Subject: New 7.5 inch straight grooming scissors

Hello,

We supply dog groomers and want our own straight finishing scissors, for long clean cuts in a full coat. We expect to sell 5,000 pairs a year, and each should cost us no more than €40 to make.

It must be the trade's 7.5 inch size, 187 to 193 mm overall, with at least 80 mm of cutting edge. Please stay under 80 g and 11 mm thick, because it lives in a tool roll.

A groomer makes about a thousand strokes a day. The hand has to stay relaxed: the thumb is shorter than the fingers, and the little finger needs somewhere to lie. The grips must be soft, take a 15 mm finger, and take a 17 mm one with the padding out. An empty stroke should need no more than 1.5 N at the thumb. In thick coat people press with 30 N, sometimes on a mat only 20 mm from the pivot. That same 30 N should give at least 14 N at the tips.

It must cut cleanly right to the tips without folding hair, and stay sharp for three months. It should close quietly, since dogs startle, and open to 90 degrees for wiping. It meets wet hair, disinfectant and oil daily.

Groomers set the blade tension themselves with a coin 1.5 mm thick, and the setting must not drift during work. Our sharpener should be able to separate the halves with the same coin.

We are a general cutlery and hand tool works. We cast, press, forge, machine, weld, heat treat, mould rubber and plastics, and finish in house, and we buy standard parts from the usual catalogues.

Regards,
Purchasing

**Design reasoning**

## What the hand and the coat ask

Positions below are measured from the pivot: x runs back toward the handles, and z = 0 is the plane where the blades meet.

Three cases size the scissors.

- **Thick coat at the tips:** 30 N at the thumb must leave 14 N there, so the thumb's lever must be at least 0.47 of the blade length.
- **A mat 20 mm from the pivot:** this loads the pivot most. With the thumb 58.3 mm behind it, the hair takes 30 × 58.3 / 20 = 87 N, and the pivot carries 87 + 30 = 117 N sideways.
- **A thousand empty strokes a day:** friction must be low, and no stroke may turn the tension screw.

## Dividing 190 mm between blade and hand

I put the tips 103.5 mm ahead of the pivot and the end of the little finger rest 85.9 mm behind it, 189.4 mm in all. The thumb ring is centred 55.1 mm back and the finger ring 64 mm back, so the shorter thumb reaches its ring without bending the wrist. The rest carries on from the finger ring.

| Choice | Alternative | Why it loses |
|---|---|---|
| 103.5 mm from pivot to tip | 115 mm in the same overall length | The thumb lever drops to about 47 mm: 30 × 47 / 115 = 12 N at the tips, under 14 N |
| Hard blade welded to a soft handle | Each half forged in one piece and hardened | The shank could no longer be bent to set the tips |
| Blades of 420 steel | A cobalt-bearing blade steel, about 60 HRC | Holds an edge longer, but costs far more; the €40 decides |
| Ball bearing on a keyed post | Plain screw through both blades | Friction under its head, about 28 × 0.15 × 3 = 13 N mm, works at the thread on every stroke |
| Sprung tension | Screw tightened solid | 0.02 mm of wear could take most of the tension; over 0.21 mm of spring travel it takes under a tenth |

## Edges that press wherever they cross

Two flat blades have nothing to press their edges together far from the pivot, and hair folds between them. So each blade curves toward its mate from the pivot on, until its free tip stands 0.2 mm past z = 0. Closing springs the blades apart, and the edges press at their crossing point. I estimate 1.1 N at the tips and about 3 N near the pivot.

Each inner face is also ground hollow, up to 0.14 mm deep, leaving a 0.6 mm line along the edge. Around the pivot a flat ride runs from 7 mm ahead to 12 mm behind. Behind it the face stands back 0.1 mm, so the weld and the soft handle never rub.

The edge is an arc of 680 mm radius. At the tips each edge slopes about 8 degrees, so they cross at about 16 degrees; straight edges between the same ends would cross at half that and have to shear more hair at once. The edge wedge is 45 degrees, and a convex face carries it into a 10 degree slope.

The blade is 3.2 mm thick at the pivot. Its outer face falls 93.5² / (2 × 2300) = 1.9 mm toward the tip, which saves mass and lets the blade flex.

## A pivot that turns without unscrewing

A post passes through the bearing in the thumb blade. Its square end keys into the finger blade, so post, finger blade and screw move as one.

The bearing is 4 × 7 × 2.5 mm and leaves a 0.7 mm ledge in the blade. A stronger one, 5 × 9 × 3 mm, would leave 0.2 mm.

The screw presses on a click plate, and the plate on two disc springs. As set, the springs are squeezed 0.21 mm and give about 28 N. The screw's 0.35 mm pitch and 16 notches make each click 0.022 mm. After another 0.15 mm, about 7 clicks, the head stops on the post before the springs are flat.

Holding the tips closed against their set takes 1.1 × (103.5 + 12) / 12 = 11 N of the 28 N.

## Shanks that bend on purpose

The handles are soft 304. The finger shank is most stressed about 36 mm behind the pivot, where it is 3.8 mm high and 3.5 mm wide with rounded corners: 30 × 28 / 5.6 = 150 MPa. That is below the roughly 205 MPa where soft 304 yields, yet the assembler can still bend the shank to set the tips.

A rubber bumper on the thumb ring meets the finger ring when the edges have passed each other by 0.86 mm at the tips.

## How each piece is made for 5,000 pairs

| Piece | Material | Process | What it asks of the shape |
|---|---|---|---|
| Blades | Stainless 420, about 55 HRC | Drop forge, mill soft, weld, harden, grind, polish, hone, passivate | 5 degree draft; holes cut before hardening; rounded corners in the square |
| Handles | Stainless 304 | Investment cast, polish, passivate; thumb handle drilled | Wax die opens along the ring axis |
| Tension screw | Stainless 420, hardened | Turn, mill, polish, passivate | Thread relief under the head |
| Pivot post | Stainless 303 | Turn, tap, mill the square | Journal and shoulder cut in one chucking |
| Click plate | Stainless spring steel 301 | Stamp from strip | Flat, with embossed pips |
| Inserts, bumper | NBR rubber | Compression mould | Rounded lips; shallow grooves |

**Bought:** a shielded stainless MR74ZZ bearing and two EN 16983 C8 disc springs.

## Putting a pair together

1. Weld the handles to the blades; harden, grind, polish and hone both halves.
2. Glue in the bumper.
3. Put the bearing into the thumb blade from its outer face, then the post through it.
4. Oil the ride and lay the finger half over the square.
5. Add the springs, rim to rim, then the click plate.
6. Run the screw to its stop and back it off 7 clicks. Bend the shanks to set the tips.
7. Snap in the inserts.

## Check against the brief

| Target | Verdict |
|---|---|
| 187 to 193 mm overall | Met: 189.4 mm |
| 80 mm of edge | Met: about 95 mm |
| Under 80 g | Met: 68 g |
| Under 11 mm thick | Met: 9.4 mm over the pivot heads |
| Soft grips; 15 mm finger padded, 17 mm bare | Met: rubber inserts; about 17 mm and 19 mm across the narrower ring |
| Relaxed hand | To be tested with groomers |
| 1.5 N for an empty stroke | To be tested; estimated 0.6 to 0.9 N |
| 14 N at the tips | Met: at least 30 × 55.1 / 103.5 = 16 N, less about 0.5 N for the friction estimated above |
| 30 N on a mat at 20 mm | Missed on paper: 117 N is above the bearing's static rating, roughly 110 N; the thumb blade must thicken to hold a stronger one |
| Clean cut to the tips | To be tested |
| Sharp for three months | To be tested |
| Quiet closing | To be tested; rubber ends the stroke |
| Opens to 90 degrees | Met: 140 degrees |
| Wet hair, disinfectant, oil | To be tested; all metal is stainless, the rubber is NBR |
| Coin setting that does not drift | Slot met: 1.6 mm wide for a 1.5 mm coin; drift to be tested |
| Halves separate with the coin | Met: with the screw out, the finger half lifts off |
| €40 | Not costed; 420 blades, cast handles and catalogue pivot parts serve it, but shop hours and bought parts must be priced before release |

**Weak spots still open:**

- The bearing is overloaded on a close mat. One of 5 × 9 × 3 mm over the same 0.7 mm ledge needs a thumb blade 3.7 mm thick at the pivot, which makes 9.9 mm over the heads. Its rating must be checked against 117 N before release.
- At 55 HRC the edge will need honing sooner than a dearer steel would. If it dulls within three months, the blade steel must change.
- The ride's friction holds the blades at any opening, so they will not fall shut under their own weight, which some groomers use to judge tension. The buyer has yet to say whether theirs do.
- Hair that pries the tips apart with more than 28 × 12 / 115.5 = 2.9 N lifts the ride; a tighter screw raises that. If hair still folds, the ride must reach further back or the springs be stiffer.

design.py (build123d, millimetres) builds the pieces and their assembly, and ends with product, the parts list, where each made piece names the folder of its shop programs. Its other words: bodies: what moves as one, the first standing still; joins: how the copies of a body hold; joints: a tree, each at 0 in the pose drawn; after: joints that move first; holds_by: the pair that keeps a setting, or hand, or load; flexible: thin and springy; stops: copies that meet at the end of a range; order: each copy with the way it comes from, and how far; show: about six seconds of the product at work; stands: false if it is held, hung or bolted down; comes_out: pulls right out; bends: pressed aside as the other moves; yearly: how many are made in a year; spec: the ratings, loads, sizes and flows of such a product.

FILE: design.py
"""Straight 7.5 inch grooming shears with offset handles.

Each half is drawn about the pivot: ride face on z = 0, outer face up, tip toward -x, cutting edge toward +y.
"""
from functools import cache
from math import hypot, sqrt

from build123d import *


# Blades
BLADE_LENGTH, HALF_WIDTH, BLADE_T = 103.5, 7.5, 3.2
BACK_R, TIP_R, HEEL_R = 1000, 2, 6
TAPER_X, TAPER_R = -10, 2300
DRAFT, BLADE_FILLET = 5, 1
PLUNGE_X, PLUNGE_ANGLE = -6.4, 60
EDGE_R, EDGE_INSET = 680, 0.3
EDGE_CENTRE = (PLUNGE_X, HALF_WIDTH - EDGE_INSET - EDGE_R)
EDGE_ANGLE, FACE_ANGLE, CONVEX_R = 45, 10, 4.2
HOLLOW_R, RIDE_LINE, HOLLOW_START, HOLLOW_END = 150, 0.6, -90, -7  # hollow of the inner face
HOLLOW_XS = range(-80, -7, 12)
# Set: the rides lie flat on each other, and from the pivot on each blade curves toward its mate, so that its tip stands past the ride face.
# The blades are the springs that press the edges together wherever they cross; they are drawn free, into each other
SET, SET_XS = 0.2, range(0, -120, -10)
RIDE_END, RIDE_RELIEF = 12, 0.1  # behind the ride the inner face stands back, so that weld and soft handle never rub
SEAM_START = (14.5, HALF_WIDTH)
FINGER_HEEL = ((15.6, -HALF_WIDTH), (22.2, 0.9))
THUMB_HEEL = ((12, -HALF_WIDTH), (20.2, 1.7))  # under the finger blade

# Handles: outlines run from the step of the shank round the ring; rows are (x, inner face, outer face)
# The step under the finger shank is like that of the thumb shank
HANDLE_FILLET, STEP_ANGLE, NECK_SLOPE = 1.4, 25, -0.07
FINGER_RING, FINGER_BORE, FINGER_RING_H, FINGER_INSERT_H = (64, 12.6), (19.4, 19.4), 5.2, 5.2
FINGER_OUTER = [(25, 7.5), (36, 9.6), (44, 11.4), (49.8, 13.6), (53, 17.4), (56.9, 21.9), (63, 24.1), (69.5, 22.9), (73.6, 20.7), (76.6, 21)]
FINGER_INNER = [(26.3, 3.1), (36, 6), (43, 7.8), (49, 8.8), (52.8, 7.2), (55, 4), (55.7, 2), (57, 0.7), (59.5, 0.5), (62.2, 0.5),
                (67.3, 1.7), (72.2, 4.9), (75.3, 11), (76.4, 15.6), (78.7, 18.6)]
FINGER_ROWS = [(22, -1.5, 2.8), (35, -1.5, 2.3), (54, -FINGER_RING_H / 2, FINGER_RING_H / 2)]
# Finger rest: (x, y, heading, thickness, height)
REST = [(79.4, 21.3, 46, 2.4, 5.6), (81.2, 23.3, 52, 2.1, 6.6), (83.2, 26.6, 63, 2, 8.1), (84.4, 30, 74, 2, 8.3),
        (85, 32.4, 80, 1.8, 6.8), (85.2, 33.6, 82, 1.4, 4.4), (85.3, 34.2, 83, 0.6, 1.6)]
THUMB_RING, THUMB_BORE, THUMB_RING_H, THUMB_INSERT_H, THUMB_SLANT = (55.1, 19), (21.8, 19), 4, 3.6, 32
BUMPER_AT = (62.2, 3.8)
THUMB_OUTER = [(22.7, 9.1), (30, 11), (36, 13.3), (39.8, 16.8), (42.7, 23), (47.6, 28.3), (55, 30.7), (62.3, 28.9), (67.2, 23), (67.8, 15.5), (65, BUMPER_AT[1])]
THUMB_INNER = [(24.9, 5.6), (32, 8.2), (40, 10), (47, 8.8), (53, 7.4), (57.5, 7.2), (59.4, 5.9), (59.8, BUMPER_AT[1])]
THUMB_ROWS = [(20, -1.7, 2.8), (31, -1.7, 2.3), (46, -THUMB_RING_H / 2, THUMB_RING_H / 2)]

# Rubber: each insert has a groove that wraps the waist of its ring
BORE_FLARE, INSERT_WALL = 0.7, 1
INSERT_LIP, LIP_R = 0.8, 0.2  # no thinner than the mould fills
INSERT_OVERSIZE = 0.4  # on the diameter: the ring squeezes its insert by 2 %
BUMPER_D, BUMPER_L, BUMPER_FILLET = 4.2, 4.3, 1.6
STEM_D, STEM_L, STEM_HOLE_D, STEM_HOLE_L, STEM_SINK_D = 1.9, 4.5, 2, 5.5, 2.4

# Tension screw: its head stands clear of the blade and bears on the click plate alone
HEAD_D, HEAD_H, HEAD_CHAMFER, HEAD_FILLET, HEAD_GAP = 8, 1.6, 0.8, 0.6, 0.2
DISH_R, DISH_DEPTH = 10, 0.4
SLOT_W, SLOT_DEPTH, SLOT_ANGLE = 1.6, 1.1, -45
THREAD_D, PITCH, SCREW_L, RELIEF_D, RELIEF_L = 2.5, 0.35, 4, 2, 1
NOTCHES, NOTCH_R, NOTCH_DEPTH, NOTCH_CIRCLE = 16, 1.5, 0.1, 3.1
HEAD_SEAT = BLADE_T + HEAD_GAP

# Pivot: the post's square keys the finger blade; a shielded MR74ZZ ball bearing, 4 x 7 x 2.5, slips in between ledge and shoulder
BEARING_BORE, BEARING_D, BEARING_W, INNER_RING_D, RING_CHAMFER = 4, 7, 2.5, 5.1, 0.12
SEAT_D, JOURNAL_D, LEDGE_T, LEDGE_BORE = BEARING_D + 0.01, BEARING_BORE - 0.01, BLADE_T - BEARING_W, 6
SQUARE_HOLE, SQUARE_HOLE_R, SQUARE_PLAY = 3.5, 0.75, 0.03
SQUARE = SQUARE_HOLE - SQUARE_PLAY
POST_HEAD_D, POST_HEAD_H, SHOULDER_D, SHOULDER_H, LEAD_IN = 8, 1, 4.8, 0.2, 0.15
SQUARE_FROM, TAP_DEPTH, DRILL_DEPTH, TAP_DRILL = -0.3, 4.6, 5.4, 2.15
TAKE_UP = 0.15  # then the head stops on the post, before the springs are flat: the bearing's thrust stays under 40 N
POST_TOP, POST_SEAT = HEAD_SEAT - TAKE_UP, -LEDGE_T - BEARING_W
POST_BOTTOM = POST_SEAT - SHOULDER_H - POST_HEAD_H
BREAK = 0.3

# Two disc springs, EN 16983 C8, lie rim to rim under the click plate. They are drawn free, 0.2 higher than their room,
# and hold the rides together against the set
DISC_D, DISC_BORE, DISC_T, DISC_H = 8, 4.2, 0.2, 0.45
RECESS_D, RECESS_DEPTH = DISC_D + 0.2, 1.1

# Click plate: keyed on the square; the springs press its pips into the notches under the screw head
PLATE_D, PLATE_T, PLATE_HOLE, PIPS, PIP_D, PIP_H = 8, 0.4, SQUARE_HOLE + 0.05, 4, 0.4, 0.3
PLATE_SEAT = HEAD_SEAT + NOTCH_DEPTH - NOTCH_R + sqrt(NOTCH_R**2 - (PIP_D / 2) ** 2) - PIP_H - PLATE_T
DISC_RIMS = (BLADE_T - RECESS_DEPTH + PLATE_SEAT) / 2

OPENING = 140  # until a handle meets the other blade
TIGHT, UNSCREWED = (round(360 * lift / PITCH, 1) for lift in (-TAKE_UP, SCREW_L - TAKE_UP))
FAR = 100  # where a trimming sketch ends, clear of the piece
STANDING = (Align.CENTER, Align.CENTER, Align.MIN)


def edge_y(x):
    return EDGE_CENTRE[1] + sqrt(EDGE_R**2 - (x - PLUNGE_X) ** 2)


def bow_z(x):
    """The inner face along the set. It curves more tightly as the blade thins, so that the edges bear at one point only."""
    along = -x / BLADE_LENGTH
    return -SET * (along**2 + along**3) / 2


def hollow_depths():
    """(x, z) along the floor of the hollow: it follows the bow, leaves a ride line along the edge and runs out where the blade narrows to its tip."""
    depths = [(x, hypot(HOLLOW_R, edge_y(x) - bow_z(x) - RIDE_LINE) - HOLLOW_R) for x in HOLLOW_XS]
    return [(x, bow_z(x) + depth) for x, depth in [(HOLLOW_START, -0.02), *depths, (HOLLOW_END, -0.02)]]


def blade_outline(heel):
    with BuildSketch() as outline:
        with BuildLine():
            back = RadiusArc((0, -HALF_WIDTH), (-BLADE_LENGTH, BACK_R - HALF_WIDTH - sqrt(BACK_R**2 - BLADE_LENGTH**2)), BACK_R)
            side = TangentArc((PLUNGE_X, HALF_WIDTH), (-BLADE_LENGTH, edge_y(-BLADE_LENGTH) + SET + EDGE_INSET), tangent=(-1, 0))
            Line(back @ 1, side @ 1)
            Polyline(back @ 0, *heel, SEAM_START, side @ 0)
        make_face()
        fillet(outline.vertices().sort_by_distance(back @ 1)[0], TIP_R)
        fillet(outline.vertices().sort_by_distance(heel[0])[0], HEEL_R)
    return outline.sketch


def seam_face(shape, heel):
    return shape.faces().sort_by_distance((Vector(*SEAM_START, BLADE_T) + heel[1]) / 2)[0]


def blade_plate(heel, height, below=0):
    with BuildPart() as plate:
        extrude(Pos(Z=-below) * blade_outline(heel), below + height, dir=(0, 0, 1))
        draft(plate.faces().filter_by(lambda f: abs(f.normal_at().Z) < 0.5), Plane.XY, DRAFT)
    return plate.part


@cache
def blade_blank(heel):
    """A blade before its bevel and set: thinner toward the tip, its rim rounded except at the weld."""
    with BuildPart() as blank:
        add(blade_plate(heel, BLADE_T + 1, below=2 * SET))
        with BuildSketch(Plane.XZ):
            with BuildLine():
                taper = JernArc((TAPER_X, BLADE_T), (-1, 0), TAPER_R, 3)
                Polyline(taper @ 1, (TAPER_X, -FAR), (FAR, -FAR), (FAR, BLADE_T), taper @ 0)
            make_face()
        extrude(amount=2 * HALF_WIDTH, both=True, mode=Mode.INTERSECT)
        top = blank.faces().filter_by(lambda f: f.normal_at().Z > 0.9).edges()
        seam = seam_face(blank.part, heel).edges()
        fillet([e for e in top if top.count(e) == 1 and e not in seam], BLADE_FILLET)
        with Locations((RIDE_END, 0, RIDE_RELIEF)):
            Box(FAR, FAR, BLADE_T, align=(Align.MIN, Align.CENTER, Align.MAX), mode=Mode.SUBTRACT)
    return blank.part


@cache
def bevel():
    """What the convex outer face and its plunge step take off a blank."""
    with BuildPart() as cut:
        with BuildSketch(Plane((PLUNGE_X, edge_y(PLUNGE_X), 0), x_dir=(0, -1, 0), z_dir=(-1, 0, 0))):
            with BuildLine():
                lead = PolarLine((0, 0), -1, EDGE_ANGLE)
                convex = JernArc((0, 0), -(lead % 0), CONVEX_R, FACE_ANGLE - EDGE_ANGLE)
                face = PolarLine(convex @ 1, 2 * HALF_WIDTH, FACE_ANGLE)
                Polyline(face @ 1, ((lead @ 1).X, 2 * BLADE_T), lead @ 1)
            make_face()
        revolve(axis=Axis(EDGE_CENTRE, (0, 0, 1)), revolution_arc=9)
        split(bisect_by=Plane(Location((PLUNGE_X, 0, BLADE_T), (0, -PLUNGE_ANGLE, 0))))
    return cut.part


def blade(heel):
    with BuildPart() as part:
        add(blade_blank(heel))
        add(bevel(), mode=Mode.SUBTRACT)
        with BuildSketch(Plane.XZ):
            with BuildLine():
                bow = Spline([(x, bow_z(x)) for x in SET_XS])
                Polyline(bow @ 1, (SET_XS[-1], -1), (RIDE_END, -1), (RIDE_END, 0), bow @ 0)
            make_face()
        extrude(amount=2 * HALF_WIDTH, both=True, mode=Mode.SUBTRACT)
        with BuildSketch(Plane.XZ):
            with BuildLine():
                *floor, run_out = hollow_depths()
                hollow = Spline(floor)
                Polyline(hollow @ 1, run_out, (HOLLOW_END, -HOLLOW_R), (HOLLOW_START, -HOLLOW_R), hollow @ 0)
            make_face()
        revolve(axis=Axis((0, 0, -HOLLOW_R), (1, 0, 0)), mode=Mode.SUBTRACT)
    return part.part


def make_finger_blade():
    with BuildPart() as part:
        add(blade(FINGER_HEEL))
        with Locations((0, 0, BLADE_T)):
            Hole(RECESS_D / 2, RECESS_DEPTH)
        with BuildSketch():
            RectangleRounded(SQUARE_HOLE, SQUARE_HOLE, SQUARE_HOLE_R)
        extrude(amount=BLADE_T, mode=Mode.SUBTRACT)
    return part.part


def make_thumb_blade():
    with BuildPart() as part:
        add(blade(THUMB_HEEL))
        with Locations((0, 0, BLADE_T)):
            CounterBoreHole(LEDGE_BORE / 2, SEAT_D / 2, BLADE_T - LEDGE_T)
    return part.part


def ring_bore(bore, height, insert=False):
    """The waisted bore of a ring, or the rubber insert that wraps it."""
    r, h = (bore[1] + INSERT_OVERSIZE * insert) / 2, height / 2
    rim = r + BORE_FLARE
    with BuildPart() as ring:
        with BuildSketch(Plane.XZ) as section:
            with BuildLine():
                seat = ThreePointArc((rim, -h), (r, 0), (rim, h))
                if insert:
                    grip = ThreePointArc((rim - INSERT_LIP, -h), (r - INSERT_WALL, 0), (rim - INSERT_LIP, h))
                    TangentArc(grip @ 1, seat @ 1, tangent=grip % 1)
                    TangentArc(grip @ 0, seat @ 0, tangent=-(grip % 0))
                else:
                    Polyline(seat @ 1, (rim + 1, h + 1), (0, h + 1), (0, -h - 1), (rim + 1, -h - 1), seat @ 0)
            make_face()
            if insert:
                fillet(section.vertices().group_by(Axis.X)[-1], LIP_R)
        revolve()
        if bore[0] != bore[1]:
            scale(by=(bore[0] / bore[1], 1, 1), about=(0, 0, 0))
    return ring.part


def handle(outer, inner, rows, heel):
    """Shank and ring with rounded rims, and the neck that blends them into the blade."""
    with BuildPart() as part:
        with BuildSketch(Plane.XY.offset(-BLADE_T)):
            with BuildLine():
                Spline(outer)
                Spline(inner)
                Line(outer[0], inner[0])
                Line(outer[-1], inner[-1])
            make_face()
        extrude(amount=2 * BLADE_T)
        with BuildSketch(Plane.XZ):
            with BuildLine():
                under, over = (Spline([(row[0], row[k]) for row in rows], tangents=[(1, slope), (1, 0)]) for k, slope in ((1, 0), (2, NECK_SLOPE)))
                Line(under @ 0, over @ 0)
                Polyline(under @ 1, (FAR, rows[-1][1]), (FAR, rows[-1][2]), over @ 1)
            make_face()
        extrude(amount=FAR, both=True, mode=Mode.INTERSECT)
        flats = part.faces().filter_by(lambda f: abs(f.normal_at().Z) > 0.9).edges()
        sides = part.faces().filter_by(lambda f: abs(f.normal_at().Z) < 0.1 and not f.is_planar).edges()
        fillet([e for e in flats if e in sides], HANDLE_FILLET)
        step = Plane((*inner[0], RIDE_RELIEF), x_dir=Vector(outer[0]) - inner[0], y_dir=(0, 0, 1))
        split(bisect_by=Plane(step.location * Rot(X=-STEP_ANGLE)))
        end = part.faces().filter_by(step).sort_by(Axis.X)[0]
        loft([seam_face(blade_blank(heel), heel), end])
    return part.part


def make_finger_handle():
    with BuildPart() as part:
        add(handle(FINGER_OUTER, FINGER_INNER, FINGER_ROWS, FINGER_HEEL))
        sections = [part.faces().filter_by(GeomType.PLANE).sort_by(Axis.X)[-1]]
        for x, y, heading, thickness, height in REST:
            with BuildSketch(Pos(x, y) * Rot(Z=heading) * Plane.YZ.location, mode=Mode.PRIVATE) as section:
                RectangleRounded(thickness, height, 0.45 * thickness)
            sections.append(section.sketch)
        loft(sections)
        with Locations(FINGER_RING):
            add(ring_bore(FINGER_BORE, FINGER_INSERT_H), mode=Mode.SUBTRACT)
    return part.part


def thumb_casting():
    with BuildPart() as part:
        add(handle(THUMB_OUTER, THUMB_INNER, THUMB_ROWS, THUMB_HEEL))
        with Locations(Location(THUMB_RING, THUMB_SLANT)):
            add(ring_bore(THUMB_BORE, THUMB_INSERT_H), mode=Mode.SUBTRACT)
    return part.part


def make_thumb_handle():
    with BuildPart() as part:
        add(thumb_casting())
        with Locations(Location(BUMPER_AT, (90, 0, 0))):
            CounterSinkHole(STEM_HOLE_D / 2, STEM_SINK_D / 2, STEM_HOLE_L, 90)
    return part.part


def make_finger_insert():
    return ring_bore(FINGER_BORE, FINGER_INSERT_H, insert=True)


def make_thumb_insert():
    return ring_bore(THUMB_BORE, THUMB_INSERT_H, insert=True)


def make_bumper():
    with BuildPart() as part:
        with BuildSketch():
            Circle(BUMPER_D / 2)
        extrude(amount=BUMPER_L)
        fillet(part.edges().sort_by(Axis.Z)[-1], BUMPER_FILLET)
        with BuildSketch():
            Circle(STEM_D / 2)
        extrude(amount=-STEM_L)
        chamfer(part.edges().sort_by(Axis.Z)[0], BREAK)
    return part.part


def make_tension_screw():
    with BuildPart() as part:
        Cylinder(HEAD_D / 2, HEAD_H, align=STANDING)
        chamfer(part.edges().sort_by(Axis.Z)[-1], HEAD_CHAMFER)
        fillet(part.faces().filter_by(GeomType.CONE).edges().filter_by(GeomType.CIRCLE), HEAD_FILLET)
        with Locations((0, 0, -SCREW_L)):
            Cylinder(RELIEF_D / 2, SCREW_L, align=STANDING)
            Cylinder(THREAD_D / 2, SCREW_L - RELIEF_L, align=STANDING)
        chamfer(part.edges().sort_by(Axis.Z)[0], BREAK)
        with Locations((0, 0, HEAD_H - DISH_DEPTH + DISH_R)):
            Sphere(DISH_R, mode=Mode.SUBTRACT)
        with Locations((0, 0, HEAD_H)):
            Box(2 * HEAD_D, SLOT_W, 2 * SLOT_DEPTH, mode=Mode.SUBTRACT)
        with Locations((0, 0, NOTCH_DEPTH - NOTCH_R)), PolarLocations(NOTCH_CIRCLE, NOTCHES):
            Sphere(NOTCH_R, rotation=(0, 90, 0), mode=Mode.SUBTRACT)
    return part.part


def make_pivot_post():
    with BuildPart() as part:
        for diameter, top in ((POST_HEAD_D, POST_SEAT - SHOULDER_H), (SHOULDER_D, POST_SEAT), (JOURNAL_D, POST_TOP)):
            with BuildSketch(Plane.XY.offset(POST_BOTTOM)):
                Circle(diameter / 2)
            extrude(amount=top - POST_BOTTOM)
        chamfer(part.edges().sort_by(Axis.Z)[0], 2 * BREAK)
        chamfer(part.edges().sort_by(Axis.Z)[-1], LEAD_IN)
        with BuildSketch(Plane.XY.offset(SQUARE_FROM)):
            Circle(JOURNAL_D)
            Rectangle(SQUARE, SQUARE, mode=Mode.SUBTRACT)
        extrude(amount=POST_TOP - SQUARE_FROM, mode=Mode.SUBTRACT)
        with Locations((0, 0, POST_TOP)):
            CounterBoreHole(TAP_DRILL / 2, THREAD_D / 2, TAP_DEPTH, DRILL_DEPTH)
    return part.part


def make_click_plate():
    with BuildPart() as part:
        with BuildSketch():
            Circle(PLATE_D / 2)
            RectangleRounded(PLATE_HOLE, PLATE_HOLE, SQUARE_HOLE_R, mode=Mode.SUBTRACT)
        extrude(amount=PLATE_T)
        for z, mode in ((PLATE_T, Mode.ADD), (0, Mode.SUBTRACT)):
            with Locations((0, 0, z)), PolarLocations(NOTCH_CIRCLE, PIPS):
                Cone(PIP_D / 2 + PIP_H, PIP_D / 2, PIP_H, align=STANDING, mode=mode)
    return part.part


def make_disc_spring():
    with BuildPart() as part:
        with BuildSketch(Plane.XZ):
            Polygon((DISC_D / 2, 0), (DISC_D / 2, DISC_T), (DISC_BORE / 2, DISC_H), (DISC_BORE / 2, DISC_H - DISC_T), align=None)
        revolve()
    return part.part


def bearing_ring(bore, outside):
    with BuildPart() as part:
        with BuildSketch():
            Circle(outside / 2)
            Circle(bore / 2, mode=Mode.SUBTRACT)
        extrude(amount=BEARING_W)
        chamfer(part.edges().filter_by(GeomType.CIRCLE), RING_CHAMFER)
    return part.part


def make_bearing_inner_ring():
    return bearing_ring(BEARING_BORE, INNER_RING_D)


def make_bearing_outer_ring():
    return bearing_ring(INNER_RING_D, BEARING_D)


if __name__ == "__main__":
    upper = Pos(0, 0, -POST_BOTTOM)
    lower = upper * Rot(180, 0, 0)
    assembly = Compound(children=[
        upper * make_finger_blade(),  # Finger blade-1
        upper * make_finger_handle(),  # Finger handle-1
        upper * Pos(FINGER_RING) * make_finger_insert(),  # Finger insert-1
        lower * make_thumb_blade(),  # Thumb blade-1
        lower * make_thumb_handle(),  # Thumb handle-1
        lower * Location(THUMB_RING, THUMB_SLANT) * make_thumb_insert(),  # Thumb insert-1
        lower * Location(BUMPER_AT, (90, 0, 0)) * make_bumper(),  # Bumper-1
        upper * Pos(0, 0, POST_SEAT) * make_bearing_outer_ring(),  # Bearing outer ring-1
        upper * Pos(0, 0, POST_SEAT) * make_bearing_inner_ring(),  # Bearing inner ring-1
        upper * make_pivot_post(),  # Pivot post-1
        *[upper * Pos(0, 0, DISC_RIMS) * Rot(X=turn) * make_disc_spring() for turn in (180, 0)],  # Disc spring
        upper * Pos(0, 0, PLATE_SEAT) * make_click_plate(),  # Click plate-1
        upper * Pos(0, 0, HEAD_SEAT) * Rot(Z=SLOT_ANGLE) * make_tension_screw(),  # Tension screw-1
    ])

PIVOT, STEEL, POLISHED = [0, 0, -POST_BOTTOM], "stainless steel", "polished stainless steel"
BEARING = {"bought": "ball bearing MR74ZZ 4 x 7 x 2.5, shielded, stainless", "material": "stainless steel 420", "finish": STEEL}
product = {
    "name": "Straight grooming shears, 7.5 inch",
    "yearly": 5000,
    "pieces": {
        "Finger blade": {"folder": "finger_blade", "material": "stainless steel 420", "finish": POLISHED},
        "Thumb blade": {"folder": "thumb_blade", "material": "stainless steel 420", "finish": POLISHED},
        "Finger handle": {"folder": "finger_handle", "material": "stainless steel 304", "finish": POLISHED},
        "Thumb handle": {"folder": "thumb_handle", "material": "stainless steel 304", "finish": POLISHED},
        "Finger insert": {"folder": "finger_insert", "material": "rubber NBR", "finish": "black rubber"},
        "Thumb insert": {"folder": "thumb_insert", "material": "rubber NBR", "finish": "black rubber"},
        "Bumper": {"folder": "bumper", "material": "rubber NBR", "finish": "black rubber"},  # 90 Shore A
        "Tension screw": {"folder": "tension_screw", "material": "stainless steel 420", "finish": POLISHED,
                          "threads": [{"male": True, "d": THREAD_D, "pitch": PITCH, "from": [0, 0, -RELIEF_L], "to": [0, 0, -SCREW_L]}]},
        "Pivot post": {"folder": "pivot_post", "material": "stainless steel 303", "finish": STEEL,
                       "threads": [{"male": False, "d": THREAD_D, "pitch": PITCH, "from": [0, 0, POST_TOP], "to": [0, 0, POST_TOP - TAP_DEPTH]}]},
        "Click plate": {"folder": "click_plate", "material": "stainless spring steel 301", "finish": STEEL, "flexible": True},
        "Disc spring": {"bought": "disc spring EN 16983 C8, 8 x 4.2 x 0.2, free height 0.45, 36 N", "material": "stainless spring steel 301",
                        "finish": STEEL, "flexible": True},
        "Bearing outer ring": BEARING,
        "Bearing inner ring": BEARING,
    },
    "bodies": {
        "pivot": ["Pivot post-1", "Bearing inner ring-1"],
        "finger half": ["Finger blade-1", "Finger handle-1", "Finger insert-1", "Disc spring-1", "Disc spring-2", "Click plate-1"],
        "thumb half": ["Thumb blade-1", "Thumb handle-1", "Thumb insert-1", "Bumper-1", "Bearing outer ring-1"],
        "screw": ["Tension screw-1"],
    },

    "joins": [
        ["Finger handle-1", "Finger blade-1", "weld"],  # TIG butt weld, ground flush
        ["Thumb handle-1", "Thumb blade-1", "weld"],
        ["Finger insert-1", "Finger handle-1", "snap"],
        ["Thumb insert-1", "Thumb handle-1", "snap"],
        ["Bumper-1", "Thumb handle-1", "glue"],  # cyanoacrylate gel on stem and shoulder
    ],
    "joints": [
        {"name": "open", "type": "hinge", "on": "pivot", "moves": "thumb half", "at": PIVOT, "axis": [0, 0, -1],
         "range": [0, OPENING], "holds_by": ["Finger blade-1", "Thumb blade-1"]},
        {"name": "tension", "type": "screw", "on": "pivot", "moves": "screw", "at": PIVOT, "axis": [0, 0, 1], "pitch": PITCH,
         "range": [TIGHT, UNSCREWED], "comes_out": True, "holds_by": ["Click plate-1", "Tension screw-1"]},
        # With the screw out, the finger half lifts off the square for sharpening
        {"name": "take apart", "type": "slide", "on": "pivot", "moves": "finger half", "at": PIVOT, "axis": [0, 0, 1],
         "range": [0, BLADE_T], "after": {"tension": UNSCREWED}, "comes_out": True},
    ],
    # The tips' overlap is set by bending the soft shanks
    "stops": [{"joint": "open", "at": 0, "between": ["Bumper-1", "Finger handle-1"]},
              {"joint": "tension", "at": TIGHT, "between": ["Tension screw-1", "Pivot post-1"]}],
    "bends": [["Click plate-1", "Tension screw-1"]],
    "order": [
        {"group": "finger half", "steps": [{"put": ["Finger blade-1"]}, {"put": ["Finger handle-1"], "from": [1, 0, 0], "travel": 20}]},
        {"put": ["Thumb blade-1"]},
        {"put": ["Thumb handle-1"], "from": [1, 0, 0], "travel": 20},
        # Both halves are hardened, ground, polished and honed here, before any rubber goes in
        {"put": ["Bumper-1"], "from": [0, 1, 0], "travel": 10},
        {"put": ["Bearing outer ring-1", "Bearing inner ring-1"], "from": [0, 0, -1], "travel": 10},
        {"put": ["Pivot post-1"], "from": [0, 0, -1], "travel": 12},
        {"put": ["@finger half"], "from": [0, 0, 1], "travel": 12},
        {"put": ["Disc spring-1"], "from": [0, 0, 1], "travel": 8},
        {"put": ["Disc spring-2"], "from": [0, 0, 1], "travel": 8},
        {"put": ["Click plate-1"], "from": [0, 0, 1], "travel": 8},
        {"put": ["Tension screw-1"], "from": [0, 0, 1], "travel": 10},
        {"put": ["Finger insert-1", "Thumb insert-1"], "from": [0, 0, 1], "travel": 12},
    ],
    "show": [
        {"move": {"open": 90}, "seconds": 1.5}, {"move": {"open": 0}, "seconds": 1.5},
        {"move": {"open": 35}, "seconds": 0.8}, {"move": {"open": 0}, "seconds": 0.7},
        {"move": {"open": 35}, "seconds": 0.8}, {"move": {"open": 0}, "seconds": 0.7},
    ],
    "stands": False,
    "spec": {"size": [190.5, None, None], "grams": 68, "loads": [{"joint": "open", "newtons": 30}]},
}
